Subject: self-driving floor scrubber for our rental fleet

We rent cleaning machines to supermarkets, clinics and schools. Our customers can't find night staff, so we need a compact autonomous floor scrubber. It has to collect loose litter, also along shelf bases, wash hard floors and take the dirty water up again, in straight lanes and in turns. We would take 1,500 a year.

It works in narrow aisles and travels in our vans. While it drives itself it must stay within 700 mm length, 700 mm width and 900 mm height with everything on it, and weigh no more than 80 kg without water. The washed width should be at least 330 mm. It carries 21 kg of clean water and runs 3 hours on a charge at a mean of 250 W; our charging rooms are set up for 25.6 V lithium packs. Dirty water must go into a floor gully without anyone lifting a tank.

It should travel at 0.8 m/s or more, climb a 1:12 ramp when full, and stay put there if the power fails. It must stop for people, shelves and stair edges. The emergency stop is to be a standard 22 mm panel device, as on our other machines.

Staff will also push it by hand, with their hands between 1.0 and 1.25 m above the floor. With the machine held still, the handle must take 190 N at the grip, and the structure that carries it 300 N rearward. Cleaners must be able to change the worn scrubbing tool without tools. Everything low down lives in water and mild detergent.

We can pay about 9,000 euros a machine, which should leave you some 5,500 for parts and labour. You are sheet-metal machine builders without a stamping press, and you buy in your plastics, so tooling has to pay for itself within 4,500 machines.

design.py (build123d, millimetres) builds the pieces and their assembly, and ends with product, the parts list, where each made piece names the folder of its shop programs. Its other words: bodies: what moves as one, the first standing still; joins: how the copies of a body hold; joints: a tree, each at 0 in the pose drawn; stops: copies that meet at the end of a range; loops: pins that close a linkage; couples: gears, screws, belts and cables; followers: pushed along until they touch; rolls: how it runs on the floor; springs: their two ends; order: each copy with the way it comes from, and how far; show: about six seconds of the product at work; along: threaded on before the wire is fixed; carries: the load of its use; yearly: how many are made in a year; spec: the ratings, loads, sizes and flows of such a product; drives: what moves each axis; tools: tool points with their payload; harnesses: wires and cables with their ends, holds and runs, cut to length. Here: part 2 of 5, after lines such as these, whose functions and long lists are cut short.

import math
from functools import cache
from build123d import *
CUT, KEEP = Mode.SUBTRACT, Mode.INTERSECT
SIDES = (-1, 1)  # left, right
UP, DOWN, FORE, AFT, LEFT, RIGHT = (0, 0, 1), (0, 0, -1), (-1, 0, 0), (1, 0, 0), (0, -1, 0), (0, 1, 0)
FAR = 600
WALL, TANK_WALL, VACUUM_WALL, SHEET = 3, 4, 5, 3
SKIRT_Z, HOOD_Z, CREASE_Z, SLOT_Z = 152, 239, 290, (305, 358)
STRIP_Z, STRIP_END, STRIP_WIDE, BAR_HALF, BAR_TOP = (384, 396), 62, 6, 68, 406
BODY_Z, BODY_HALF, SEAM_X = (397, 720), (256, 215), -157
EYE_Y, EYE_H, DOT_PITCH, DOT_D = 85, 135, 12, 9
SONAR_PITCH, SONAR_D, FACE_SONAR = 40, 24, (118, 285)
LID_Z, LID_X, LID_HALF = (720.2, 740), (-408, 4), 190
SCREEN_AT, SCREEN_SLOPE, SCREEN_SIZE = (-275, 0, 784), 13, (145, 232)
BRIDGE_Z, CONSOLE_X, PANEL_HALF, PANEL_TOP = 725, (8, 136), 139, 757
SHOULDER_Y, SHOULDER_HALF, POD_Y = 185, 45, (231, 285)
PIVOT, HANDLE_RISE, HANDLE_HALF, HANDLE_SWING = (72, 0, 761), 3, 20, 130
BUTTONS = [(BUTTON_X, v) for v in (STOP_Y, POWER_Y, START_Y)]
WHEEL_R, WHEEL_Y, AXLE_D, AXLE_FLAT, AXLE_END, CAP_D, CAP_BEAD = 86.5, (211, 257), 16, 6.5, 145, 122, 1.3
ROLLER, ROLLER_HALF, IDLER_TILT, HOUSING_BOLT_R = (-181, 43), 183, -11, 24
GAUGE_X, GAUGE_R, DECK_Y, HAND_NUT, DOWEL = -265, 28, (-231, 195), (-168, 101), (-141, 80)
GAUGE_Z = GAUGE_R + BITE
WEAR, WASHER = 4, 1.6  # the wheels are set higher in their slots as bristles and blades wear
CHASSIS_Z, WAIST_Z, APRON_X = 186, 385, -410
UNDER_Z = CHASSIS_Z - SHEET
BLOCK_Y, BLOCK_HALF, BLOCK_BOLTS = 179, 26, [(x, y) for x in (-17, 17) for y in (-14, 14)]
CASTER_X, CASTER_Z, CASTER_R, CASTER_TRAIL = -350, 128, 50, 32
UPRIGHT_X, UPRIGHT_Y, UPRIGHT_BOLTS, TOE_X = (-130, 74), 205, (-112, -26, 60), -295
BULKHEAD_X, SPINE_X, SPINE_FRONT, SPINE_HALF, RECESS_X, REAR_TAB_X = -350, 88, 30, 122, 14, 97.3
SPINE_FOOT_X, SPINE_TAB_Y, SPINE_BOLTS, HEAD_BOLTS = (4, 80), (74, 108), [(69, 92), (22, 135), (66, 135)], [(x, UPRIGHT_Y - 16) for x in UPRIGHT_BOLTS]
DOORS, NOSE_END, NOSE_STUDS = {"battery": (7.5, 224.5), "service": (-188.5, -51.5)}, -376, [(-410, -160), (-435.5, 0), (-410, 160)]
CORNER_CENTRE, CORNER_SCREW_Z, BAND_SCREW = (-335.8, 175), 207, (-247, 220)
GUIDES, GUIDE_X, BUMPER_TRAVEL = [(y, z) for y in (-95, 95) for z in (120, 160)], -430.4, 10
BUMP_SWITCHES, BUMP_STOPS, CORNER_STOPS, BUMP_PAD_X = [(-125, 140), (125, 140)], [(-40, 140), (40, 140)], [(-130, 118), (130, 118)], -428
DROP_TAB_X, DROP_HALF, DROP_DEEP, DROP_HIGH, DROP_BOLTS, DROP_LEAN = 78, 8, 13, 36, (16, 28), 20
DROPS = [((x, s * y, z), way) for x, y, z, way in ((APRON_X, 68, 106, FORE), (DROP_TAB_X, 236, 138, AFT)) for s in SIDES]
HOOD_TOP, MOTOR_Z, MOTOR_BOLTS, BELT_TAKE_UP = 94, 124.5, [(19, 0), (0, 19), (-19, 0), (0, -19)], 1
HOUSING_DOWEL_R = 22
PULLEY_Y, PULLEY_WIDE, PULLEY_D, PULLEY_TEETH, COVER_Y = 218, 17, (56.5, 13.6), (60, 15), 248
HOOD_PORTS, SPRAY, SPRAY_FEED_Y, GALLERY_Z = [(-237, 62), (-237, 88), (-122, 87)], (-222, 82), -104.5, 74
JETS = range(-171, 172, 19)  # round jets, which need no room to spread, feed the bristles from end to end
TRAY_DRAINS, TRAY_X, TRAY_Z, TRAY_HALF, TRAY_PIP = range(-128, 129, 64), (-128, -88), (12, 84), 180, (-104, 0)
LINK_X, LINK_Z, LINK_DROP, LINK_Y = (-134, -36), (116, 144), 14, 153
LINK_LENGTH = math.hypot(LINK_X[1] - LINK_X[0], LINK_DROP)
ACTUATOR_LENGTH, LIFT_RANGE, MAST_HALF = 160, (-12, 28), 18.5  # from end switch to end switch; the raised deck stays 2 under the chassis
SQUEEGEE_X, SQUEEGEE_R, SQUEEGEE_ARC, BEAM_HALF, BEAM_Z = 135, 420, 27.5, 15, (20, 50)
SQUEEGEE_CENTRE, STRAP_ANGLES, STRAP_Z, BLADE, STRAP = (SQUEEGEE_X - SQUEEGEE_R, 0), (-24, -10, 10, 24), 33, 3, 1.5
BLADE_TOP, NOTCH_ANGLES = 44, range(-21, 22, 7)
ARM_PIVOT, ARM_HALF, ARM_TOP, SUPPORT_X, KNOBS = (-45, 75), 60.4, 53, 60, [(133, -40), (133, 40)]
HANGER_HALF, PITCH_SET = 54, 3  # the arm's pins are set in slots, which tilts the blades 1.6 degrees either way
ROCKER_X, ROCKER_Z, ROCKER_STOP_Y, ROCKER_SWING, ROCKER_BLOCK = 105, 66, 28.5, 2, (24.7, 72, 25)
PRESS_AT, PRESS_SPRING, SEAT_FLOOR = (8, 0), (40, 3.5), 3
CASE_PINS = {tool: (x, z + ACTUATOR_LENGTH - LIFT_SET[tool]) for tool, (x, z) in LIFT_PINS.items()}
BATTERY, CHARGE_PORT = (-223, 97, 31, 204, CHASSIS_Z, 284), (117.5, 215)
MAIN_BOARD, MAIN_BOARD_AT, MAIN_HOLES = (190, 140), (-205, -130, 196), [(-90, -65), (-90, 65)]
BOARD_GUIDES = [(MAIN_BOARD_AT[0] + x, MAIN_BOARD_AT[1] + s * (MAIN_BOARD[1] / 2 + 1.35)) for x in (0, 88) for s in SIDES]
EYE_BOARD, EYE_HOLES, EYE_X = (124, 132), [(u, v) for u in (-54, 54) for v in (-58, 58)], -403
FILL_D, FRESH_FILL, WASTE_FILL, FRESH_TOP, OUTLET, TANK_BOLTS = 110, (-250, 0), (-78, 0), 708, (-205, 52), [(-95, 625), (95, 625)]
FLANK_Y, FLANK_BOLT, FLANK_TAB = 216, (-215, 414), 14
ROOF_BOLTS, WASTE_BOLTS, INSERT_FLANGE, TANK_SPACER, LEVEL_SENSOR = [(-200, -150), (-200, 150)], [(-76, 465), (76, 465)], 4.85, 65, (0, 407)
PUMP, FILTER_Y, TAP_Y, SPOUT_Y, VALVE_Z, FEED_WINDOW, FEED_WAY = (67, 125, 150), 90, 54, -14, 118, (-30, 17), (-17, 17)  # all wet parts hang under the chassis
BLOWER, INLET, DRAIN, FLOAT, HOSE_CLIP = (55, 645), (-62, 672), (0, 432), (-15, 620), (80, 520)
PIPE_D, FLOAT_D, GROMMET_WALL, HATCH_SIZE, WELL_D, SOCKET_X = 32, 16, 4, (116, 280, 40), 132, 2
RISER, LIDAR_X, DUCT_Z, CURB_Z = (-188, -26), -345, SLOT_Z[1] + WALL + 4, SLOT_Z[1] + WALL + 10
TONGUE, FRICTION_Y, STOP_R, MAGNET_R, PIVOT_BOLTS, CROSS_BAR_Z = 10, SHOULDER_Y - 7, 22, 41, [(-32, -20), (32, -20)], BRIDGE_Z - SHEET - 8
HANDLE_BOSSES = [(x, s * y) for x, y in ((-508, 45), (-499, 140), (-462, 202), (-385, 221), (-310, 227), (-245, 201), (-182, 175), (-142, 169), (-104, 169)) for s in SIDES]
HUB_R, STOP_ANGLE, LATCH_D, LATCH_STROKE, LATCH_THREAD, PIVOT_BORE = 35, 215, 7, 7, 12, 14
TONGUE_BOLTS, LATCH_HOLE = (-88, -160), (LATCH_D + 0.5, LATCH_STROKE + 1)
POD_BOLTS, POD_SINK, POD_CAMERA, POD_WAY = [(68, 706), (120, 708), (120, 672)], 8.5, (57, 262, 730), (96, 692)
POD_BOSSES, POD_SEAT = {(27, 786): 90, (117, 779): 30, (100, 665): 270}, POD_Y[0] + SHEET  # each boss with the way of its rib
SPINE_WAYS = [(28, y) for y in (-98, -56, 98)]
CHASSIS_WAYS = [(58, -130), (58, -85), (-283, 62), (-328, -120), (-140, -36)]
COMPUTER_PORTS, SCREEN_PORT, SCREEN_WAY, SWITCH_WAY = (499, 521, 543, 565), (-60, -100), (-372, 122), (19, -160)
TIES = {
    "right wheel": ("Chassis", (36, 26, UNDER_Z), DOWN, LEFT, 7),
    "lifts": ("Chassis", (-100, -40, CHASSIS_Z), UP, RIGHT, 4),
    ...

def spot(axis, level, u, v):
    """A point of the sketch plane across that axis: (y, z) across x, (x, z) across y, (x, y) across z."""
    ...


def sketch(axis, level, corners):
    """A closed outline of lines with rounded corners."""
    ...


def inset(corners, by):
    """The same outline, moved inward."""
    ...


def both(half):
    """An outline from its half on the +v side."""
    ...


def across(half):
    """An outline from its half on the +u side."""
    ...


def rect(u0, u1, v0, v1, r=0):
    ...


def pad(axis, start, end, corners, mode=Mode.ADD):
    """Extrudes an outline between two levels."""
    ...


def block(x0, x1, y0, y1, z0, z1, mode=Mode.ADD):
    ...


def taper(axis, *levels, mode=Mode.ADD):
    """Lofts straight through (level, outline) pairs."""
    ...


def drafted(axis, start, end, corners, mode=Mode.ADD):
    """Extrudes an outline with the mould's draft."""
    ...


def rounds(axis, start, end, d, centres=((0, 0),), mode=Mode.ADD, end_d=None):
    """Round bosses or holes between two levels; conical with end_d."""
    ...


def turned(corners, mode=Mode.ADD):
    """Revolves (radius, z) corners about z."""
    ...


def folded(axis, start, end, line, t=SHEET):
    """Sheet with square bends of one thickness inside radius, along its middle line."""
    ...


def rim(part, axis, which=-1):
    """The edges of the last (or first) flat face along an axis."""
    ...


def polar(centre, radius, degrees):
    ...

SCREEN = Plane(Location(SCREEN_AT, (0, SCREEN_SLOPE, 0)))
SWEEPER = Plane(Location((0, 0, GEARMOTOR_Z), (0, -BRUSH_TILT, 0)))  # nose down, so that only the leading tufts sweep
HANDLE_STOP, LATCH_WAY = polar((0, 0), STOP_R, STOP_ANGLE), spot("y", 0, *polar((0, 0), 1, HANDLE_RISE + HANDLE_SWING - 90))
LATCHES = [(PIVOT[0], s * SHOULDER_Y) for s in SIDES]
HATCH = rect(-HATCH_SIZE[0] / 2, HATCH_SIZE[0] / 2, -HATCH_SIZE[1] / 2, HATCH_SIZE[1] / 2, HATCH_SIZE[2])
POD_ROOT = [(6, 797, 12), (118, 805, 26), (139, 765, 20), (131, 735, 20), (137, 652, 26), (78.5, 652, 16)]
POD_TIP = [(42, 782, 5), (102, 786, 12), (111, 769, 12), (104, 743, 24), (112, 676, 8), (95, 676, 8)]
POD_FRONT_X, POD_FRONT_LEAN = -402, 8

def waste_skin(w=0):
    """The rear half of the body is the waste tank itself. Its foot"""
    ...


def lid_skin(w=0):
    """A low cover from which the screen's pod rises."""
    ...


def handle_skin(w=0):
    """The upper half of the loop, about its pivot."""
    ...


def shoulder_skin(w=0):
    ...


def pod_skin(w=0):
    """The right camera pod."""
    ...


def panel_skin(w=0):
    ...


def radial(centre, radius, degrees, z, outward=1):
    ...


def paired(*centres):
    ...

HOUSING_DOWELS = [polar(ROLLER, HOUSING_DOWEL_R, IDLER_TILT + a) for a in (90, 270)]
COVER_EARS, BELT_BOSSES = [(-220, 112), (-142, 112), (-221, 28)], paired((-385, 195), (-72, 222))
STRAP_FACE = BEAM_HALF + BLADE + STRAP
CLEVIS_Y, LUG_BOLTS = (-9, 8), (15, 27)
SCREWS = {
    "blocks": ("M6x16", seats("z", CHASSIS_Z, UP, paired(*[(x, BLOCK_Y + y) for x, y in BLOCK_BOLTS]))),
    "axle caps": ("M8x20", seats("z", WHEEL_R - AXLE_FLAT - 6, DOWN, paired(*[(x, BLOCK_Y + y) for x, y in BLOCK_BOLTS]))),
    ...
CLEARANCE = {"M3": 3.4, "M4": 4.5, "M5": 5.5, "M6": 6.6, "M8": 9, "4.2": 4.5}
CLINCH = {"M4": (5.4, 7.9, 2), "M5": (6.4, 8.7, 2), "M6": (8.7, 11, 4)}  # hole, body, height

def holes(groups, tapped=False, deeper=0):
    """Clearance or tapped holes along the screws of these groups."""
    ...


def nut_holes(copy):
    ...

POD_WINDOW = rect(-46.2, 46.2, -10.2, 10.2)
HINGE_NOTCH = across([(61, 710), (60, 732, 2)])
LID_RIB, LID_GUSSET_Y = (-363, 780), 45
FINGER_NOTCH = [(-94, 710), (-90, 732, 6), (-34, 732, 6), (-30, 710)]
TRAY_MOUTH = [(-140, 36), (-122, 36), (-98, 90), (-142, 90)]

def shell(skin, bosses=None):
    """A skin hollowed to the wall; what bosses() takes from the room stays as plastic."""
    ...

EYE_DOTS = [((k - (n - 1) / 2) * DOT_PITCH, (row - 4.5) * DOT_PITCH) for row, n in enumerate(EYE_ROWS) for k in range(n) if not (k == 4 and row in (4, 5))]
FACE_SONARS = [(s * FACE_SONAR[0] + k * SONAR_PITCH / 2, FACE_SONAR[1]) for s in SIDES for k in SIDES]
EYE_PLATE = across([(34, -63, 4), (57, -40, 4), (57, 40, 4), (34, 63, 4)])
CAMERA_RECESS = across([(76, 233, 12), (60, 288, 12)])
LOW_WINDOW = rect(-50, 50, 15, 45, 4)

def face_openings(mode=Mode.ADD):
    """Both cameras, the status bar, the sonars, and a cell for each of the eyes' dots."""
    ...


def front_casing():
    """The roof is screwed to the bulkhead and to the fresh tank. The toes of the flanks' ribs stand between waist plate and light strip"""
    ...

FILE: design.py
def make_front_shell():
    with BuildPart() as p:
        add(front_casing())
        face_openings(CUT)
    return p.part


def make_face_window():
    """A tinted pane through which the eyes glow; cameras and sonars look through openings."""
    with BuildPart() as p:
        outline = across([(BAR_HALF + 2, 10.5), (BAR_HALF + 5, 4), (184, 4, 10), (165, 268, 200), (163, 320, 10)])
        taper("z", (0, outline), (WALL - 1, inset(outline, 0.05)), (WALL, inset(outline, 1.5)))
        rounds("z", WALL, WALL + 1.2, 37, FACE_SONARS, end_d=35)
        rounds("z", WALL + 1.2, WALL - 0.8, 32, FACE_SONARS, CUT, 27)
        taper("z", (WALL, CAMERA_RECESS), (0, inset(CAMERA_RECESS, 1.3)), mode=CUT)
        drafted("z", WALL, WALL - 1, rect(-58, 58, 15, 45, 4), CUT)
        pad("z", 0, WALL, inset(LOW_WINDOW, 2), CUT)
        rounds("z", -1, WALL + 2, SONAR_D + 1.6, FACE_SONARS, CUT)
    return p.part


def make_camera_bezel():
    """The dark recess round the upper camera, bonded to the back of the pane."""
    with BuildPart() as p:
        taper("z", (0, inset(CAMERA_RECESS, -2)), (-14, inset(CAMERA_RECESS, 4)))
        taper("z", (0, inset(CAMERA_RECESS, 1.3)), (-11, inset(CAMERA_RECESS, 6)), mode=CUT)
        pad("z", -15, -10, rect(-44, 44, 249, 271, 10), CUT)
    return p.part


def make_eye_guide():
    """A light pipe close in front of each LED; each stands in its own cell of the front shell."""
    with BuildPart() as p:
        drafted("z", -1.4, 0, EYE_PLATE)
        rounds("z", 0, WALL, DOT_D, EYE_DOTS, end_d=DOT_D - 0.1)
    return p.part


def make_lid():
    """A gusset on each side of the hinge's leaf brings its torque to a cross rib ahead of the screen"""
    def ribs():
        (x, z), low, high = LID_RIB, LID_Z[1] - WALL, 820
        pad("y", -LID_HALF, LID_HALF, [(x + u, v) for u, v in across([(0.7, z), (1.1, high)])], CUT)
        for y in (-LID_GUSSET_Y, LID_GUSSET_Y):
            taper("z", *[(level, rect(LID_X[0], end, y - half, y + half)) for level, end, half in ((low, POD_FRONT_X + 6, 0.6), (z, x - 0.7, 1), (high, x - 0.7, 1.4))], mode=CUT)

    u, v = SCREEN_SIZE[0] / 2, SCREEN_SIZE[1] / 2
    reach = u * math.cos(math.radians(SCREEN_SLOPE))
    with BuildPart() as p:
        shell(lid_skin, ribs)
        taper(SCREEN, (0.2, rect(-u - 24, u + 18, -v - 22, v + 22, 22)), (-0.6, rect(-u - 23, u + 17, -v - 21, v + 21, 21)), mode=CUT)
        block(SCREEN_AT[0] - reach - 1.2, SCREEN_AT[0] + reach + 0.5, -v - 0.5, v + 0.5, 750, 820, CUT)
        rounds(SCREEN, 0, -1.2, 8, [(-u - 11, -22)], CUT, 7)  # mark in the bezel
        pad("x", LID_X[0] - 2, LID_X[0] + 5, HINGE_NOTCH, CUT)
        pad("y", LID_HALF - 5, FAR, FINGER_NOTCH, CUT)
        holes("lid")
    return p.part


def make_button_panel():
    """A bead frames the buttons' field."""
    field = rect(CONSOLE_X[0] + 14, CONSOLE_X[1] - 16, 8 - PANEL_HALF, PANEL_HALF - 8, 8)
    with BuildPart() as bead:
        taper("z", (PANEL_TOP - 0.5, field), (PANEL_TOP + 1.2, inset(field, 0.8)))
        taper("z", (PANEL_TOP - 0.5, inset(field, 3.2)), (PANEL_TOP + 1.2, inset(field, 2.4)), mode=CUT)
    with BuildPart() as p:
        shell(panel_skin)
        add(bead.part)
        rounds("z", PANEL_TOP - 5, PANEL_TOP + 1, 22.3, BUTTONS, CUT)  # IEC 60947-5-1 D22 panel holes
        holes("panel")
    return p.part


def tongue_slot(mode=Mode.ADD):
    drafted("z", BRIDGE_Z - 5, 812, rect(0, 125, -7.5, 7.5, 4), mode)


def make_shoulder():
    with BuildPart() as p:
        shell(shoulder_skin)
        tongue_slot(CUT)
        rounds("x", CONSOLE_X[1] - 6, CONSOLE_X[1] + 1, 4.5, [(seat.Y - SHOULDER_Y, seat.Z) for seat, _ in SCREWS["shoulders"][1][2:]], CUT)
    return p.part


def pod_face(side):
    """The slanted face from which a pod's camera looks ahead, out and down."""
    top, bottom = (spot("y", side * (POD_Y[0] + 6), *POD_ROOT[k][:2]) for k in (0, -1))
    normal = (bottom - top).cross(spot("y", side * POD_Y[1], *POD_TIP[0][:2]) - top).normalized() * -side
    centre = Vector(POD_CAMERA[0], side * POD_CAMERA[1], POD_CAMERA[2])
    return Plane(centre - normal * (centre - top).dot(normal), x_dir=bottom - top, z_dir=normal)


def make_right_pod():
    """Its rim fits round its plate, which takes a knock edge on; three ribbed bosses hold it there"""
    def bosses():
        rounds("y", POD_SEAT, POD_Y[1], 8, POD_BOSSES, CUT, 9)
        for centre, way in POD_BOSSES.items():
            rib = Plane(spot("y", 0, *centre), x_dir=spot("y", 0, *polar((0, 0), 1, way)), z_dir=RIGHT)
            taper(rib, (POD_SEAT, rect(0, 20, -0.8, 0.8)), (POD_Y[1], rect(0, 20, -1.3, 1.3)), mode=CUT)

    with BuildPart() as cores:
        rounds("y", POD_SEAT, POD_Y[1], 3.5, POD_BOSSES, end_d=2.5)
        add(pod_skin(WALL + 0.2), mode=KEEP)
    with BuildPart() as p:
        shell(pod_skin, bosses)
        add(cores.part, mode=CUT)
        pad(pod_face(1), -5, 2, POD_WINDOW, CUT)
    return p.part


def make_left_pod():
    with BuildPart() as p:
        mirror(make_right_pod(), Plane.XZ)
    return p.part


def make_right_pod_plate():
    """Closes the pod's back, and carries it on the bridge"""
    with BuildPart() as p:
        pad("y", POD_Y[0], POD_SEAT, inset(POD_ROOT, WALL + 0.3))
        rounds("y", POD_Y[0], POD_SEAT, 35, [POD_WAY], CUT)
        rounds("y", POD_Y[0], POD_SEAT, CLEARANCE["4.2"], POD_BOSSES, CUT)
        rounds("y", POD_Y[0], POD_Y[0] + (POD_SINK - CLEARANCE["4.2"]) / 2, POD_SINK, POD_BOSSES, CUT, CLEARANCE["4.2"])
        nut_holes("Right pod plate-1")
    return p.part


def make_left_pod_plate():
    with BuildPart() as p:
        mirror(make_right_pod_plate(), Plane.XZ)
    return p.part


def handle_half(boss, saddles=(), ribs=()):
    def bosses():
        rounds("z", 0, HANDLE_HALF, boss, HANDLE_BOSSES, CUT, boss + 0.7)
        for centre in saddles:
            rounds("z", 12, HANDLE_HALF, 14, [centre], CUT, 14.3)
        for x, y in ribs:
            drafted("z", HANDLE_HALF, 12, rect(x - 1.1, x + 1.1, y - 35, y + 35), CUT)

    shell(handle_skin, bosses)
    for s in SIDES:
        y = s * SHOULDER_Y
        pad("x", -86, -60, [(y - 5.8, -1), (y + 5.8, -1), (y + 5.5, 12.5), (y - 5.5, 12.5)], CUT)


def make_handle_top():
    """Its ribs clamp each tongue on the lower shell's saddles, so that both shells bear. The hollow loop is two screwed shells"""
    with BuildPart() as p:
        handle_half(8.4, ribs=paired(*[(x + u, SHOULDER_Y) for x in TONGUE_BOLTS for u in (-5, 5)]))
        rounds("z", 0, 17.5, 3.5, HANDLE_BOSSES, CUT, 3.1)
    return p.part


def make_handle_bottom():
    bolts = paired(*[(x, SHOULDER_Y) for x in TONGUE_BOLTS])
    with BuildPart() as p:
        handle_half(14, bolts)
        rounds("z", 3, HANDLE_HALF + 1, 9, HANDLE_BOSSES, CUT, 9.7)
        rounds("z", -1, 4, 4.5, HANDLE_BOSSES, CUT)
        rounds("z", 16, HANDLE_HALF + 1, 10, bolts, CUT, 10.2)
        rounds("z", 11, HANDLE_HALF + 1, 5.5, bolts, CUT)
    return p.part


def make_wheel_cap():
    r = CAP_D / 2
    with BuildPart() as p:
        turned([(0, 3), (r - 16, 3, 6), (r - 9, 5, 4), (r - 2.5, 5, 1), (r - 2.3, 0), (r - 0.3, 0), (r + 0.75, CAP_BEAD), (r - 0.1, 1.8), (r - 0.4, 7.5, 3), (r - 9.3, 7.5, 6), (r - 16.3, 5.5, 4), (0, 5.5)])
    return p.part


# ---- Tanks ----

def fresh_body(w):
    """The lowest quarter of its flanks is upright."""
    knee = WAIST_Z + (FRESH_TOP - WAIST_Z) / 4
    levels = ((WAIST_Z + w, 0, FLANK_Y), (knee, 1, FLANK_Y), (FRESH_TOP - w, 4, 186 + w / 8))
    with BuildPart() as p:
        taper("z", *[(z, inset(rect(-348 + lean, -160 - lean, -half, half, 30), w)) for z, lean, half in levels])
        fillet([*rim(p, Axis.Z), *rim(p, Axis.Z, 0)], 12 - w)
    return p.part


def make_fresh_tank():
    """22 litres. Screwed to the bulkhead in front and to the waist plate at the rear of each flank, it braces the head"""
    with BuildPart() as p:
        add(fresh_body(0))
        add(fresh_body(TANK_WALL), mode=CUT)
        rounds("z", FRESH_TOP - 8, FRESH_TOP + 1, FILL_D, [FRESH_FILL], CUT)
        rounds("z", WAIST_Z - 1, WAIST_Z + 8, 20, [OUTLET], CUT)
        rounds("x", BULKHEAD_X, BULKHEAD_X + 14, 12, TANK_BOLTS, CUT)
        rounds("z", FRESH_TOP - 8, FRESH_TOP + 1, 12, ROOF_BOLTS, CUT)
        rounds("y", -FAR, FAR, 12, [FLANK_BOLT], CUT)
    return p.part


def make_waste_tank():
    """19 litres up to the float switch, which lies under the blower's port. It is drained by its hose, and rinsed and wiped through the hatch."""
    with BuildPart() as p:
        add(waste_skin(0))
        add(waste_skin(VACUUM_WALL), mode=CUT)
        pad(Plane((*WASTE_FILL, BODY_Z[1])), -8, 1, HATCH, CUT)
        rounds("x", RECESS_X - 10, RECESS_X + 5, 12, WASTE_BOLTS, CUT)
        rounds("x", RECESS_X - 10, RECESS_X + 5, PIPE_D + 2 * GROMMET_WALL, [BLOWER, INLET, DRAIN], CUT)
        rounds("x", RECESS_X - 10, RECESS_X + 5, FLOAT_D + 2 * GROMMET_WALL, [FLOAT], CUT)
    return p.part


def make_tank_cap():
    """A plug with a grip across its dish"""
    r = FILL_D / 2
    with BuildPart() as p:
        turned([(0, -18), (r - 1.2, -18, 4), (r - 0.4, 0), (r + 9, 0), (r + 8.8, 3, 1.5), (r - 3.3, 3, 2), (r - 4.1, -15, 1.5), (0, -15)])
        pad("x", -r + 3, r - 3, across([(1.3, -16), (0.9, 2)]))
    return p.part


def hatch_dish(w):
    with BuildPart() as p:
        drafted("z", 3 + w, w - 18, inset(HATCH, 3.3 + w))
        fillet(rim(p, Axis.Z, 0), 4.5 - w)
    return p.part


def make_hatch_cover():
    """A plug whose ribs bear the suction and serve as grips"""
    with BuildPart() as p:
        add(hatch_dish(0))
        drafted("z", 0, 3, inset(HATCH, -6))
        add(hatch_dish(WALL), mode=CUT)
        for y in range(-90, 91, 60):
            pad("x", 5 - HATCH_SIZE[0] / 2, HATCH_SIZE[0] / 2 - 5, [(y + u, z) for u, z in across([(1.2, -16), (0.8, 2)])])
    return p.part


def make_cap_seal():
    """Closed-cell collar on the hatch cover, drawn free: the hatch squeezes it by a third"""
    with BuildPart() as p:
        taper("z", (0, inset(HATCH, -1.6)), (-6, inset(HATCH, -1.5)), (-12, inset(HATCH, 0.6)))
        taper("z", (0, inset(HATCH, 3.7)), (-12, inset(HATCH, 3.95)), mode=CUT)
    return p.part


def make_filler_seal():
    """Keeps spills at the filler out of the dry bay; cut from 12 mm foam and squeezed to 9"""
    with BuildPart() as p:
        rounds("z", -6, 6, WELL_D + 26)
        rounds("z", -6, 6, WELL_D, mode=CUT)
    return p.part


# ---- Frame

def tie_slots(sheet):
    for name, point, side, along, _ in TIES.values():
        if name == sheet:
            for s in SIDES:
                pad(Plane(point, x_dir=along, z_dir=side), 0, -SHEET, rect(-3.5, 3.5, s * 2.5, s * 6, 1), CUT)


def make_chassis():
    mid = CHASSIS_Z - SHEET / 2
    with BuildPart() as p:
        pad("z", UNDER_Z, CHASSIS_Z, both([(-401, 213, 4), (-370, 244, 4), (DROP_TAB_X - 8, 244), (DROP_TAB_X - 8, 224.5), (88, 224.5)]))
        for (x, y, z), _ in DROPS[2:]:
            folded("y", y - DROP_HALF, y + DROP_HALF, [(x - 12, mid), (x - 1.5, mid), (x - 1.5, z + 6)])
        folded("y", -140, 140, [(-390, mid), (APRON_X + 1.5, mid), (APRON_X + 1.5, 106)])
        for y0, y1 in ((-220, -170), (-70, -15), (7.5, 25.5), (206.5, 224.5)):
            folded("y", y0, y1, [(80, mid), (REAR_TAB_X - 1.5, mid), (REAR_TAB_X - 1.5, 214)])
        folded("x", -205, 60, [(-251.5, 214), (-251.5, mid), (251.5, mid), (251.5, 214)])
        folded("x", BAND_SCREW[0] - 10, BAND_SCREW[0] + 10, [(-255.7, 227), (-255.7, mid), (255.7, mid), (255.7, 227)])
        for s in SIDES:
            out = Vector(-1, s, 0).normalized()
            folded(Plane((CORNER_CENTRE[0], s * CORNER_CENTRE[1], 0), x_dir=out, z_dir=out.cross(Vector(UP))), -7, 7, [(60, mid), (80.6, mid), (80.6, 214)])
        holes("blocks, caster bracket, brush brackets")
        holes("drop sensors", True)
        tie_slots("Chassis")
        nut_holes("Chassis-1")
        rounds("z", UNDER_Z, CHASSIS_Z, 3, [(seat.X, seat.Y) for seat, _ in SCREWS["main board"][1]] + BOARD_GUIDES, CUT)
        rounds("z", UNDER_Z, CHASSIS_Z, 14, [FEED_WAY], CUT)
        rounds("z", UNDER_Z, CHASSIS_Z, 38, [(ROLLER[0], 0), (SUPPORT_X - 3, 0)], CUT)
        rounds("z", UNDER_Z, CHASSIS_Z, 32, CHASSIS_WAYS, CUT)
        rounds("x", APRON_X, APRON_X + SHEET, 10, GUIDES, CUT)
        rounds("x", APRON_X, APRON_X + SHEET, 6, BUMP_SWITCHES, CUT)
    return p.part


def axle_block_section(stock=0):
    """The axle's seat is milled to 16 H9; the extrusion leaves stock in it."""
    r, top, low = AXLE_D / 2 - stock, UNDER_Z - WHEEL_R, 0.4 - AXLE_FLAT
    outside = [(-46, top, 1), (26, top, 1), (26, low, 1), (AXLE_D / 2 + 0.7, low), (r, low + 0.7 + stock), (r, r, r), (-r, r, r), (-r, low + 0.7 + stock), (-AXLE_D / 2 - 0.7, low), (-26, low, 1), (-26, 18, 6), (-46, 34, 6)]
    return outside, [(-25, top - 20, 5), (13, top - 20, 5), (13, 22, 5), (-10, 22, 5), (-25, 36, 5)]


def make_axle_block():
    outside, void = axle_block_section()
    top = UNDER_Z - WHEEL_R
    with BuildPart() as p:
        pad("y", -BLOCK_HALF, BLOCK_HALF, outside)
        pad("y", -BLOCK_HALF, BLOCK_HALF, void, CUT)
        rounds("z", top, top - 24, 6, BLOCK_BOLTS, CUT)
        rounds("z", -AXLE_FLAT, 15, 8, BLOCK_BOLTS, CUT)
        for s in SIDES:
            rounds("y", s * BLOCK_HALF, s * (BLOCK_HALF - 14), 6, [(LINK_X[1], z + LINK_DROP - WHEEL_R) for z in LINK_Z], CUT)
    return p.part


def make_axle_cap():
    with BuildPart() as p:
        pad("z", 0, 6, rect(-29, 29, -26, 26, 5))
        rounds("z", 0, 6, 9, BLOCK_BOLTS, CUT)
    return p.part


def hat(half, flange, brim, crown):
    return [(-flange, brim), (-half, brim), (-half, crown), (half, crown), (half, brim), (flange, brim)]


def make_caster_bracket():
    with BuildPart() as p:
        folded("x", CASTER_X - 48, CASTER_X + 48, hat(50, 80, UNDER_Z - 1.5, CASTER_Z + 1.5))
        nut_holes("Caster bracket-1")
    return p.part


def make_lidar_bracket():
    top = SLOT_Z[0] - WALL
    with BuildPart() as p:
        folded("x", CASTER_X - 45, CASTER_X + 45, hat(50, 80, CHASSIS_Z + 1.5, top - 1.5))
        holes("caster bracket, lidar")
        nut_holes("Lidar bracket-1")
        rounds("z", top - SHEET, top, 30, [(LIDAR_X, 0)], CUT)
    return p.part


def make_right_brush_bracket():
    half, web, knee = 18, -36.5, 12
    ankles = [spot(SWEEPER, knee, s * half, 0) for s in SIDES]
    with BuildPart() as p:
        folded(Plane(SWEEPER.origin, x_dir=RIGHT, z_dir=SWEEPER.x_dir), -half, half, [(21, -1.5), (web, -1.5), (web, knee)])
        pad("y", web - 1.5, web + 1.5, [*[(a.X, a.Z) for a in ankles], (half, UNDER_Z - knee), (-half, UNDER_Z - knee)])
        folded("x", -half, half, [(web, UNDER_Z - knee), (web, UNDER_Z - 1.5), (-75, UNDER_Z - 1.5)])
        rounds(SWEEPER, -SHEET, 0, 16.4, mode=CUT)
        rounds(SWEEPER, -SHEET, 0, 3.4, [(0, -14), (0, 14)], CUT)
        rounds("z", UNDER_Z - SHEET, UNDER_Z, CLINCH["M5"][0], [(0, -51), (0, -66)], CUT)
    return p.part


def make_left_brush_bracket():
    with BuildPart() as p:
        mirror(make_right_brush_bracket(), Plane.XZ)
    return p.part


def make_right_upright():
    """Its toe stiffens the chassis toward the caster."""
    (x0, x1), y, foot = UPRIGHT_X, UPRIGHT_Y + 1.5, CHASSIS_Z + 1.5
    with BuildPart() as p:
        folded("x", TOE_X, x1, [(UPRIGHT_Y + 33, foot), (y, foot), (y, WAIST_Z - 4.5), (UPRIGHT_Y - 29, WAIST_Z - 4.5)])
        pad("y", 0, FAR, [(TOE_X - 1, CHASSIS_Z + 20), (x0, CHASSIS_Z + 48, 12), (x0, WAIST_Z), (TOE_X - 1, WAIST_Z)], CUT)
        pad("y", 0, FAR, rect(x0 + 35, x1 - 35, 230, 345, 25), CUT)
        holes("upright feet")
        nut_holes("Right upright-1")
    return p.part


def make_left_upright():
    with BuildPart() as p:
        mirror(make_right_upright(), Plane.XZ)
    return p.part


def make_battery_rail():
    with BuildPart() as p:
        folded("x", -128, -62, [(0, CHASSIS_Z + 1.5), (BATTERY[2] - 2, CHASSIS_Z + 1.5), (BATTERY[2] - 2, 230)])
        holes("battery rail")
    return p.part


def door(name):
    pad("x", REAR_TAB_X, REAR_TAB_X + 2, rect(*DOORS[name], 170, 284, 3))
    holes(f"{name} door")


def make_battery_door():
    with BuildPart() as p:
        door("battery")
        rounds("x", REAR_TAB_X, REAR_TAB_X + 2, 28, [CHARGE_PORT], CUT)
    return p.part


def make_service_door():
    """Opens on the wheel driver."""
    with BuildPart() as p:
        door("service")
    return p.part


def mast(tool, back):
    """A channel whose two cheeks stand on the chassis and carry the pin of an actuator's upper eye."""
    y, pin = MAST_HALF + 1.5, CASE_PINS[tool][1]
    folded("z", CHASSIS_Z + 16, pin + 12, [(-back * 15, -y), (back * 24, -y), (back * 24, y), (-back * 15, y)])
    folded("x", -15, 15, [(-50, CHASSIS_Z + 1.5), (-y, CHASSIS_Z + 1.5), (-y, CHASSIS_Z + 20)])
    block(-15, 15, MAST_HALF, MAST_HALF + SHEET, CHASSIS_Z, CHASSIS_Z + 20)
    rounds("z", CHASSIS_Z, CHASSIS_Z + SHEET, 5.5, [(-8, -40), (8, -40)], CUT)
    rounds("y", -FAR, 0, 6, [(0, pin)], CUT)
    rounds("y", 0, FAR, 8.2, [(0, pin)], CUT)


def make_deck_mast():
    with BuildPart() as p:
        mast("deck", -1)
    return p.part


def make_squeegee_mast():
    with BuildPart() as p:
        mast("squeegee", 1)
    return p.part


def make_waist_plate():
    z0, mid = WAIST_Z - SHEET, WAIST_Z - SHEET / 2
    with BuildPart() as p:
        pad("z", z0, WAIST_Z, both([(-404, 232, 28), (86, 232, 4)]))
        folded("y", -220, 220, [(80, mid), (92, mid), (92, 364)])
        folded("x", -370, 80, [(-239.5, 363), (-239.5, mid), (239.5, mid), (239.5, 363)])
        for s in SIDES:
            pad("z", z0, WAIST_Z, rect(-396, -325, s * 70, s * 138, 10), CUT)
            (x, z), y = FLANK_BOLT, FLANK_Y + INSERT_FLANGE + SHEET / 2  # a tab is folded up beside each flank of the fresh tank
            pad("z", z0, WAIST_Z, rect(x - FLANK_TAB - 6, x + FLANK_TAB + 6, s * (y - 44), s * (y + 5), 1), CUT)
            folded("x", x - FLANK_TAB, x + FLANK_TAB, [(s * (y + 7), mid), (s * y, mid), (s * y, z + 11)])
        for x, long, half in ((-392, 36, 48), (-300, 60, 170), (-98, 60, 160)):
            pad("z", z0, WAIST_Z, rect(x, x + long, -half, half, long / 3), CUT)
        rounds("z", z0, WAIST_Z, 32, SPINE_WAYS, CUT)
        rounds("z", z0, WAIST_Z, 42, [OUTLET], CUT)
        holes("upright heads, spine feet, belt tray, tank flanks")
        nut_holes("Waist plate-1")
    return p.part


def make_bulkhead():
    """The plate of the dry bay behind the face."""
    x, top = BULKHEAD_X - 1.5, BODY_Z[1] - WALL
    with BuildPart() as p:
        pad("x", BULKHEAD_X - SHEET, BULKHEAD_X, across([(176, WAIST_Z + 9), (176, 600, 20), (150, top - 9, 10)]))
        folded("y", -100, 100, [(x, 690), (x, top - 1.5), (-398, top - 1.5)])
        for s in SIDES:
            folded("y", s * 144, s * 176, [(x, 410), (x, WAIST_Z + 1.5), (-385, WAIST_Z + 1.5)])
        pad("x", BULKHEAD_X - SHEET, BULKHEAD_X, rect(-12, 12, WAIST_Z - 10, LEVEL_SENSOR[1] + 11, 6), CUT)
        holes("bulkhead, fresh tank, cameras, face sonars")
        tie_slots("Bulkhead")
        nut_holes("Bulkhead-1")
        rounds("x", BULKHEAD_X - SHEET, BULKHEAD_X, 3, [(seat.Y, seat.Z) for seat, _ in SCREWS["eyes"][1]], CUT)
    return p.part


def make_spine():
    """Houses the blower and takes the handle's loads down to the uprights, whose screws its side feet reach under the waste tank"""
    x, y, foot, head = SPINE_X - 1.5, SPINE_HALF - 1.5, WAIST_Z + 1.5, CROSS_BAR_Z - 1.5
    (toe, heel), (inner, outer), (front, rear) = SPINE_FOOT_X, SPINE_TAB_Y, UPRIGHT_BOLTS[1:]
    low, root, tip = WAIST_Z + 9, SPINE_HALF + 6, UPRIGHT_Y - 5
    sole = [(toe, root, 0), (heel, root, 0), (rear + 11, tip, 8), (front - 11, tip, 8), (front - 11, tip - 20, 8), (toe, 162, 20)]
    with BuildPart() as p:
        folded("z", low, 696, [(SPINE_FRONT, -y), (x, -y), (x, y), (SPINE_FRONT, y)])
        folded("y", -outer, outer, [(x, low), (x, head), (118, head)])
        for s in SIDES:
            folded("x", SPINE_FRONT, 72, [(s * y, low), (s * y, head), (s * 95, head)])
            folded("y", s * inner, s * outer, [(55, foot), (x, foot), (x, low)])
            folded("x", toe, heel, [(s * root, foot), (s * y, foot), (s * y, low)])
            pad("z", WAIST_Z, WAIST_Z + SHEET, [(u, s * v, r) for u, v, r in sole])
            pad("y", s * (SPINE_HALF - SHEET), s * SPINE_HALF, [(toe, low - 2), (toe, low), (SPINE_FRONT - 6, low, 15), (SPINE_FRONT, 470), (SPINE_FRONT, low - 2)])
        rounds("x", SPINE_X - SHEET, SPINE_X, PIPE_D + 2, [INLET, DRAIN], CUT)
        rounds("x", SPINE_X - SHEET, SPINE_X, 103, [BLOWER], CUT)
        pad("x", SPINE_X - SHEET, SPINE_X, rect(BLOWER[0] - 14, BLOWER[0] + 14, BLOWER[1] - 98, BLOWER[1], 8), CUT)  # the blower's plug and lead pass here
        rounds("y", -FAR, FAR, 26, [(SPINE_FRONT + 25, z) for z in range(445, 671, 45)], CUT)
        holes("spine, spine feet, waste tank")
        tie_slots("Spine")
        nut_holes("Spine-1")
    return p.part

def make_blower_plate():
    """Draws the blower out backward; the exhaust leaves by its grille."""
    y, z = BLOWER
    with BuildPart() as p:
        pad("x", SPINE_X, SPINE_X + SHEET, [(y + u, z + v, 10) for u, v in across([(22, -104), (56, -56), (56, 56)])])
        for v, half in ((-18, 15), (-9, 22), (0, 24), (9, 22), (18, 15)):
            pad("x", SPINE_X, SPINE_X + SHEET, rect(y - half, y + half, z + v - 2.5, z + v + 2.5, 2.5), CUT)
        holes("blower, blower plate")
    return p.part


def make_cross_bar():
    """Carries the handle's latches, and brings its moment in from the pivots to the spine."""
    with BuildPart() as p:
        x, y = LATCHES[1]
        pad("z", CROSS_BAR_Z, BRIDGE_Z - SHEET, both([(SPINE_FRONT, 172, 6), (x - 14, y + 16, 10), (x + 14, y + 16, 10), (116, 172, 6)]))
        rounds("z", CROSS_BAR_Z, BRIDGE_Z, LATCH_THREAD, LATCHES, CUT)
        rounds("z", CROSS_BAR_Z, BRIDGE_Z, 36, BUTTONS, CUT)
        holes("bridge")
        holes("pivot brackets", True)
    return p.part


def make_bridge():
    mid, tab = BRIDGE_Z - 1.5, CONSOLE_X[1] - 4.8
    with BuildPart() as p:
        pad("z", BRIDGE_Z - SHEET, BRIDGE_Z, rect(CONSOLE_X[0], 123, -222, 222))
        folded("x", 54, 123, [(1.5 - POD_Y[0], 660), (1.5 - POD_Y[0], mid), (POD_Y[0] - 1.5, mid), (POD_Y[0] - 1.5, 660)])
        pad("y", -FAR, FAR, [(50, 716), (82, 652), (50, 652)], CUT)
        for s in SIDES:
            pad("y", s * (POD_Y[0] - SHEET), s * POD_Y[0], rect(100, 130, 660, 715, 5))
            for y0, y1 in ((45, 77), (SHOULDER_Y - 28, SHOULDER_Y + 28)):
                folded("y", s * y0, s * y1, [(110, mid), (tab, mid), (tab, 743.5)])
        rounds("z", 700, BRIDGE_Z, 32, BUTTONS, CUT)
        rounds("z", 700, BRIDGE_Z, 12, [SWITCH_WAY], CUT)
        rounds("z", 700, BRIDGE_Z, LATCH_THREAD + 1, LATCHES, CUT)
        rounds("y", -FAR, FAR, 32, [POD_WAY], CUT)
        holes("bridge, pivot brackets, left pod, right pod")
        nut_holes("Bridge-1")
    return p.part


def make_pivot_bracket():
    """About the handle's axis; its friction face is y = 0. It serves on both sides, and so has its holes twice."""
    foot = BRIDGE_Z - PIVOT[2]
    with BuildPart() as p:
        folded("x", -42, 42, [(-32, foot + 2), (-2, foot + 2), (-2, 0)], 4)
        pad("y", -4, 0, across([(51, -12, 6), (51, 11, 6), (18, 18, 6)]))
        rounds("z", foot, foot + 4, 6.6, PIVOT_BOLTS, CUT)
        rounds("y", -4, 0, 12, mode=CUT)
        rounds("y", -4, 0, 8.2, [(s * HANDLE_STOP[0], HANDLE_STOP[1]) for s in SIDES], CUT)
        rounds("y", -4, 0, 6, [(s * MAGNET_R, 2) for s in SIDES], CUT)
    return p.part


def tongue_blank():
    """The ends of the arc slot stop the handle on a screw's head."""
    half = TONGUE / 2
    with BuildPart() as p:
        pad("y", -half, half, rect(-170, 0, -12, 12, 3))
        rounds("y", -half, half, 2 * HUB_R)
        rounds("y", -half, half, PIVOT_BORE, mode=CUT)
        with BuildSketch(Plane.XZ):
            with BuildLine(mode=Mode.PRIVATE) as track:
                CenterArc((0, 0), STOP_R, STOP_ANGLE + HANDLE_RISE + 0.5, HANDLE_SWING - 1)
            SlotArc(track.edge(), 13.4)
        extrude(amount=half, both=True, mode=CUT)
        rounds("y", -half, half, 6.1, [(-MAGNET_R, 0)], CUT)
    return p.part


def make_tongue():
    """Raised, it is locked by a latch's pin in its rim."""
    with BuildPart() as p:
        add(tongue_blank())
        rounds(Plane((0, 0, 0), z_dir=LATCH_WAY), HUB_R - LATCH_HOLE[1], HUB_R + 1, LATCH_HOLE[0], mode=CUT)
        rounds("z", -12, 0, 5, [(x, 0) for x in TONGUE_BOLTS], CUT)
    return p.part


# ---- Scrub deck ----

def hood_section():
    """Roof and front wall with the spray gallery and the screw lands"""
    top = HOOD_TOP
    return [(-113, top, 2), (-113, 81, 3), (-127, 81, 3), (-129, 88, 2), (-206, 88, 4), (-217, GALLERY_Z, 2), (-229, GALLERY_Z, 2),
            (-229, 18, 1), (-232, 18, 1), (-232, 55, 2), (-243, 57, 3), (-243, 67, 3), (-233, 69, 2), (-233, 81, 2), (-243, 83, 3), (-243, top, 3)]


def make_deck_hood():
    with BuildPart() as p:
        pad("y", *DECK_Y, hood_section())
        rounds("y", *DECK_Y, 6.8, [SPRAY], CUT)
        for y, s in zip(DECK_Y, SIDES):
            rounds("y", y, y - s * 12, 8, [SPRAY], CUT)
        rounds("z", 70, SPRAY[1], 5, [(SPRAY[0], y) for y in JETS], CUT)
        rounds("z", SPRAY[1], HOOD_TOP, 5, [(SPRAY[0], SPRAY_FEED_Y)], CUT)
        holes("left plate, right plate, deck lugs", True, 3)
        holes("cradle", True, 8)
    return p.part


def wheel_slot(x):
    return rect(x - 3.15, x + 3.15, GAUGE_Z - 3.15, GAUGE_Z + WEAR + 3.15, 3.15)


def side_plate(y, crown):
    pad("y", y, y + SHEET, [(-277, 18, 8), (-277, 62, 10), (-256, 116, 8), *crown, (-112, 98, 6), (-112, 74, 6), (-129, 58, 6), (-129, 9, 4), (-238, 9, 6), (-250, 18, 6)])
    pad("y", y, y + SHEET, wheel_slot(GAUGE_X), CUT)


def make_left_plate():
    y = DECK_Y[0] - SHEET
    with BuildPart() as p:
        side_plate(y, [(-242, 116, 5), (-232, 100, 5), (-205, 100, 5), (-190, 118, 6), (-134, 118, 6)])
        pad("y", y, y + SHEET, [(ROLLER[0] - 45, 0), (ROLLER[0] + 45, 0), (ROLLER[0] + 45, ROLLER[1] + 45, 45), (ROLLER[0] - 45, ROLLER[1] + 45, 45)], CUT)
        rounds("y", y, y + SHEET, 6, [HAND_NUT], CUT)
        rounds("y", y, y + SHEET, 5, [DOWEL], CUT)
        holes("left plate")
    return p.part


def make_right_plate():
    """The motor slides in slots to tension the belt. Two pins centre the bearing housing on the seal's seat"""
    y = DECK_Y[1]
    with BuildPart() as p:
        side_plate(y, [(-200, 152, 14), (-158, 152, 14)])
        rounds("y", y, y + SHEET, 24, [ROLLER], CUT)
        rounds("y", y, y + SHEET, 5, HOUSING_DOWELS, CUT)
        for (u, v), r in [((0, 0), 11.2)] + [(bolt, 2.25) for bolt in MOTOR_BOLTS]:
            x, z = ROLLER[0] + u, MOTOR_Z + v
            pad("y", y, y + SHEET, rect(x - r, x + r, z - r - BELT_TAKE_UP, z + r + BELT_TAKE_UP, r), CUT)
        holes("right plate, drive housing")
        nut_holes("Right plate-1")
    return p.part


def make_end_plate():
    """Comes off by one hand nut, with the idler, so that the roller pulls out sideways."""
    y0, y1 = DECK_Y[0] - 2 * SHEET, DECK_Y[0] - SHEET
    with BuildPart() as p:
        pad("y", y0, y1, [(-234, 9, 6), (-129, 9, 6), (-132, 122, 16), (-188, 122, 16)])
        rounds("y", y0, y1, 19, [ROLLER], CUT)
        rounds("y", y0, y1, 6.6, [HAND_NUT], CUT)
        rounds("y", y0, y1, 5.3, [DOWEL], CUT)
        holes("idler housing")
    return p.part


HOUSING_PROFILE = [(14.5, 0), (28.5, 0), (29, 0.5), (29, 18.5), (28.5, 19), (12, 19), (12, 16), (14, 16), (14, 0.5)]
JOURNAL_R = 12.011 / 2  # m5
DRIVE_PROFILE = [(0, 45), (5.5, 45), (JOURNAL_R, 44.5), (JOURNAL_R, 0), (8, 0), (8, -7), (16, -7), (16, -15), (12, -15), (12, -36), (10, -38), (0, -38)]
IDLER_PROFILE = [(0, 19), (5.5, 19), (JOURNAL_R, 18.5), (JOURNAL_R, 0), (8, 0), (8, -12), (16, -12), (16, -20), (12, -20), (12, -56), (10, -58), (0, -58)]
IDLER_SPRING = (28, 1.8, 15)  # outside, wire, fitted length
DRIVE_PIN_Z, IDLER_PIN_Z = -26, -46


def make_bearing_housing():
    """Two 6001 bearings, 28 H7, and a shaft seal, 24 H8, both measured over the anodised layer"""
    with BuildPart() as p:
        turned(HOUSING_PROFILE)
        rounds("z", 0, 19, 6, [(s * HOUSING_BOLT_R, 0) for s in SIDES], CUT)
        rounds("z", 0, 19, 5, [(0, s * HOUSING_DOWEL_R) for s in SIDES], CUT)
    return p.part


def make_drive_shaft():
    """Its collar keeps hair from the bearings, and its cross pin drives the roller's core"""
    with BuildPart() as p:
        turned(DRIVE_PROFILE)
        rounds("x", -13, 13, 5, [(0, DRIVE_PIN_Z)], CUT)
    return p.part


def make_idler_shaft():
    """The roller slides on its nose and turns it by a cross pin. A spring, captive behind that pin, keeps the roller on the drive pin with 17 N and gives 5 as the core swells"""
    with BuildPart() as p:
        turned(IDLER_PROFILE)
        rounds("x", -13, 13, 5, [(0, IDLER_PIN_Z)], CUT)
    return p.part


def belt_outline(big, small):
    """The outline round two circles, on the roller's axis and on the motor's."""
    lean = math.asin((big - small) / (MOTOR_Z - ROLLER[1]))
    low, high = big * math.tan(math.pi / 4 + lean / 2), small * math.tan(math.pi / 4 - lean / 2)
    return [(ROLLER[0] + u, z, r) for u, z, r in across([(low, ROLLER[1] - big, big), (high, MOTOR_Z + small, small)])]


def belt_cover_body(w):
    with BuildPart() as p:
        drafted("y", DECK_Y[1] + SHEET - w, COVER_Y - w, belt_outline(33 - w, 27 - w))
        fillet(rim(p, Axis.Y), 5 - w)
    return p.part


def make_belt_cover():
    y = DECK_Y[1] + SHEET
    with BuildPart() as p:
        add(belt_cover_body(0))
        for x, z in COVER_EARS:
            drafted("y", y, y + 2.5, rect(x + math.copysign(6, x - ROLLER[0]), ROLLER[0], z - 6, z + 6, 5))
        add(belt_cover_body(2), mode=CUT)
        holes("belt cover")
    return p.part


def tray_body(w):
    with BuildPart() as p:
        drafted("z", TRAY_Z[1] + w, TRAY_Z[0] + w, inset(rect(*TRAY_X, -TRAY_HALF, TRAY_HALF, 6), w))
        fillet(rim(p, Axis.Z, 0), 4 - w)
    return p.part


def make_debris_tray():
    """Lies behind the roller with a pip in its cradle; lifted off that, it slides out to the left"""
    with BuildPart() as p:
        add(tray_body(0))
        add(tray_body(2.5), mode=CUT)
        pad("y", -FAR, FAR, TRAY_MOUTH, CUT)
        rounds("z", TRAY_Z[0] - 1, TRAY_Z[0] + 4, 4, [(TRAY_X[0] + 9, y) for y in TRAY_DRAINS], CUT)
        rounds("z", TRAY_Z[0], TRAY_Z[0] - 2, 6, [TRAY_PIP], end_d=5.6)
    return p.part


def make_tray_cradle():
    back = TRAY_X[1] + 1.2
    with BuildPart() as p:
        folded("y", -140, 140, [(-127, HOOD_TOP + 1), (back, HOOD_TOP + 1), (back, TRAY_Z[0] - 1), (TRAY_X[0] + 12, TRAY_Z[0] - 1)], 2)
        rounds("z", 0, TRAY_Z[0], 7, [TRAY_PIP], CUT)
        holes("cradle")
    return p.part


def lug(d, pins):
    folded("x", -12, 12, [(35, 1.5), (1.5, 1.5), (1.5, 59)])
    rounds("z", 0, SHEET, 5.5, [(0, v) for v in LUG_BOLTS], CUT)
    rounds("y", 0, SHEET, d, [(0, z - HOOD_TOP) for z in pins], CUT)


def make_lug():
    """Takes the links and the lift rods"""
    with BuildPart() as p:
        lug(6, LINK_Z)
    return p.part


def make_rod_cheek():
    """Carries the head end of a lift rod's pin"""
    with BuildPart() as p:
        lug(8.2, LINK_Z[1:])
    return p.part


def make_link():
    with BuildPart() as p:
        pad("z", 0, 4, rect(-9.5, LINK_LENGTH + 9.5, -9.5, 9.5, 9.5))
        rounds("z", 0, 4, 10, [(0, 0), (LINK_LENGTH, 0)], CUT)
    return p.part


def make_gauge_wheel():
    r = GAUGE_R
    with BuildPart() as p:
        turned([(4.27, 0.2), (7, 0.2), (7.3, 11, 1), (r - 3.7, 11, 1), (r - 3.4, 1), (r - 0.2, 1, 1.5), (r, 8), (r - 0.3, 15.8, 4), (r - 7, 15.8, 1), (r - 9, 14, 1), (9, 14, 1), (7.5, 15.8), (4.2, 15.8), (4.13, 12.5)])
    return p.part


# ---- Squeegee, tucked between the wheels under the tail
# Nothing of it stands out behind the wheels, so it is 400 wide. It does not swing: behind the drive axle it would trail to the inside of a turn, away from the wet edge.
# So the valve shuts and the deck lifts 320 before a tight turn, and the squeegee has taken up the roller's track when the turn begins.
# A spring of 190 N and the arm's weight press with 60 N at the blades; what these do not need to lie over rests on the arm's wheels.

def sweep_round(corners, degrees=SQUEEGEE_ARC, mode=Mode.ADD):
    """Sweeps (offset, z) corners along the squeegee's arc."""
    axis = Axis((*SQUEEGEE_CENTRE, 0), UP)
    revolve(sketch("y", 0, [(SQUEEGEE_X + c[0], *c[1:]) for c in corners]).rotate(axis, -degrees), axis, 2 * degrees, mode=mode)


def beam_body(w):
    with BuildPart() as p:
        sweep_round(across([(BEAM_HALF + 0.2 - w, BEAM_Z[0] - w), (BEAM_HALF - 0.35 - w, BEAM_Z[1] - w, 5 - w)]), SQUEEGEE_ARC + 3)
        pad("x", 0, 200, across([(196 - w, 10), (195 - w, 60)]), KEEP)
    return p.part


def make_squeegee_beam():
    """Its end walls reach down between the blades, so that the air comes in by the notches."""
    port = [(SQUEEGEE_X, 0)]
    with BuildPart() as ends:
        sweep_round(across([(BEAM_HALF - 0.5, 7), (BEAM_HALF + 0.2, BEAM_Z[0])]), SQUEEGEE_ARC + 3)
        pad("x", 0, 200, across([(195.5, 6), (195.8, BEAM_Z[0])]), KEEP)
        pad("x", 0, 200, across([(192.1, 6), (191.8, BEAM_Z[0])]), CUT)
    with BuildPart() as p:
        add(beam_body(0))
        rounds("z", BEAM_Z[1] - 4, 80, 28.6, port, end_d=27.4)
        add(beam_body(4), mode=CUT)
        add(ends.part)
        rounds("z", BEAM_Z[1] - 6, 81, 20, port, CUT, 21.4)
        rounds("z", BEAM_Z[1] - 2, BEAM_Z[1] - 10, 13, KNOBS, end_d=12)
        rounds("z", BEAM_Z[1] - 11, BEAM_Z[1], 6, KNOBS, CUT)
        holes("front strap, rear strap", True)
    return p.part


def blade(side, group):
    sweep_round(rect(side * BEAM_HALF, side * (BEAM_HALF + BLADE), 0, BLADE_TOP))
    holes(group)


def make_front_blade():
    """Notched, so that air and water pass under it."""
    with BuildPart() as p:
        blade(-1, "front strap")
        for a in NOTCH_ANGLES:
            seat, way = radial(SQUEEGEE_CENTRE, SQUEEGEE_R - BEAM_HALF, a, 0)
            pad(Plane(seat, x_dir=UP, z_dir=way), -5, 2, rect(-1, 7, -3, 3), CUT)
    return p.part


def make_rear_blade():
    with BuildPart() as p:
        blade(1, "rear strap")
    return p.part


def strap(side, group):
    sweep_round(rect(side * (STRAP_FACE - STRAP), side * STRAP_FACE, 2 * STRAP_Z - BLADE_TOP, BLADE_TOP), SQUEEGEE_ARC - 0.5)
    holes(group)


def make_front_strap():
    with BuildPart() as p:
        strap(-1, "front strap")
    return p.part


def make_rear_strap():
    with BuildPart() as p:
        strap(1, "rear strap")
    return p.part


def make_squeegee_arm():
    y, mid = ARM_HALF - 1.5, ARM_TOP - 1.5
    with BuildPart() as p:
        pad("z", BEAM_Z[1], ARM_TOP, both([(-58, 50), (SUPPORT_X + 18, 50, 3), (ROCKER_X - 1, ROCKER_BLOCK[1] / 2, 3)]))
        folded("x", -58, 26, [(-y, 88), (-y, mid), (y, mid), (y, 88)])
        folded("x", SUPPORT_X - 14, SUPPORT_X + 14, [(-y, 18), (-y, mid), (y, mid), (y, 18)])
        pad("y", -FAR, FAR, [(-30, 88), (26, 70), (26, 88)], CUT)
        rounds("y", -FAR, FAR, 10, [ARM_PIVOT], CUT)
        pad("y", -FAR, FAR, wheel_slot(SUPPORT_X), CUT)
        nut_holes("Squeegee arm-1")
    return p.part


def make_rocker_block():
    """The plain bearing of the rocker's pin; its rear face keeps the beam square."""
    long, wide, high = ROCKER_BLOCK
    x = ROCKER_X - 12.5
    with BuildPart() as p:
        block(x - long / 2, x + long / 2, -wide / 2, wide / 2, ARM_TOP, ARM_TOP + high)
        rounds("x", 0, FAR, 8.1, [(0, ROCKER_Z)], CUT)
        rounds("x", 0, FAR, 5, [(ROCKER_STOP_Y, ROCKER_Z)], CUT)
        holes("rocker block")
    return p.part


def make_rocker():
    """Lets the beam roll with the floor, as far as a pin in a wider hole allows. The knobs sit in open slots, so that the beam pulls free when it snags."""
    with BuildPart() as p:
        folded("y", -50, 50, [(ROCKER_X + 1.5, ARM_TOP + ROCKER_BLOCK[2]), (ROCKER_X + 1.5, ARM_TOP - 1.5), (146, ARM_TOP - 1.5)])
        pad("z", 0, 60, rect(SQUEEGEE_X - 16, 200, -16, 16, 16), CUT)
        for x, v in KNOBS:
            pad("z", 0, 60, rect(x - 3.3, 200, v - 3.3, v + 3.3, 3.3), CUT)
        rounds("x", 0, FAR, 6, [(0, ROCKER_Z)], CUT)
        rounds("x", 0, FAR, 7, [(ROCKER_STOP_Y, ROCKER_Z)], CUT)
    return p.part


SEAT_PROFILE = [(2.75, 0), (20.5, 0), (20.4, SEAT_FLOOR), (16.2, SEAT_FLOOR), (14.8, 10), (12.8, 10), (12.6, SEAT_FLOOR), (2.75, SEAT_FLOOR)]


def make_spring_seat():
    """Its spigot holds an end of the squeegee's spring."""
    with BuildPart() as p:
        turned(SEAT_PROFILE)
    return p.part


def make_hanger():
    (x, z), y = ARM_PIVOT, HANGER_HALF - 1.5
    with BuildPart() as p:
        folded("x", x - 14, x + 14, [(-y, z - 11), (-y, UNDER_Z - 1.5), (y, UNDER_Z - 1.5), (y, z - 11)])
        pad("y", -FAR, FAR, rect(x - 3.15, x + 3.15, z - PITCH_SET - 3.15, z + PITCH_SET + 3.15, 3.15), CUT)
        holes("hanger")
    return p.part


# ---- Boards ----

def bare_board(size, mounts):
    pad("z", 0, 1.6, rect(-size[0] / 2, size[0] / 2, -size[1] / 2, size[1] / 2))
    rounds("z", 0, 1.6, 3.2, mounts, CUT)


def make_main_board():
    with BuildPart() as p:
        bare_board(MAIN_BOARD, MAIN_HOLES)
    return p.part


def make_eye_board():
    with BuildPart() as p:
        bare_board(EYE_BOARD, EYE_HOLES)
    return p.part


# ---- Bought units ----

def make_hub_stator():
    """Fixed shaft with its flat, and the stator; z runs outward from the middle of the robot."""
    y0 = AXLE_END
    with BuildPart() as p:
        turned([(0, y0), (7.5, y0), (7.98, y0 + 0.5), (7.98, 205), (11, 205), (11, 226), (54, 226), (54, 244), (0, 244)])
        block(AXLE_FLAT, 9, -9, 9, y0, 205, CUT)
    return p.part


def make_hub_brake():
    """Springs apply it whenever its coil has no current; its lever, under the tail, frees it for pushing a dead robot"""
    with BuildPart() as p:
        turned([(11, 206.5), (15, 206.5), (15, 218), (54, 218), (54, 226), (11, 226)])
        pad("z", 206.5, 209.5, both([(12, 8), (86, 6)]))
        block(83, 86, -6, 6, 190, 207)
    return p.part


def make_hub_wheel():
    (y0, y1), r = WHEEL_Y, CAP_D / 2
    with BuildPart() as p:
        turned([(15.05, y0), (WHEEL_R, y0, 12), (WHEEL_R, y1, 12), (r + 1, y1), (r, y1 - 1), (r, y1 - 4.2), (r + 0.9, y1 - 4.7), (r + 0.9, y1 - 6), (0, y1 - 6), (0, 244.1), (54.5, 244.1), (54.5, 217.9), (15.05, 217.9)])
    return p.part


def make_caster_plate():
    with BuildPart() as p:
        pad("z", CASTER_Z - 3, CASTER_Z, rect(CASTER_X - 47, CASTER_X + 47, -41, 41, 8))
        rounds("z", CASTER_Z - 12, CASTER_Z - 3, 58, [(CASTER_X, 0)])
        rounds("z", CASTER_Z - 20, CASTER_Z - 12, 14, [(CASTER_X, 0)])
        rounds("z", CASTER_Z - 23, CASTER_Z - 20, 24, [(CASTER_X, 0)])
        holes("caster")
    return p.part
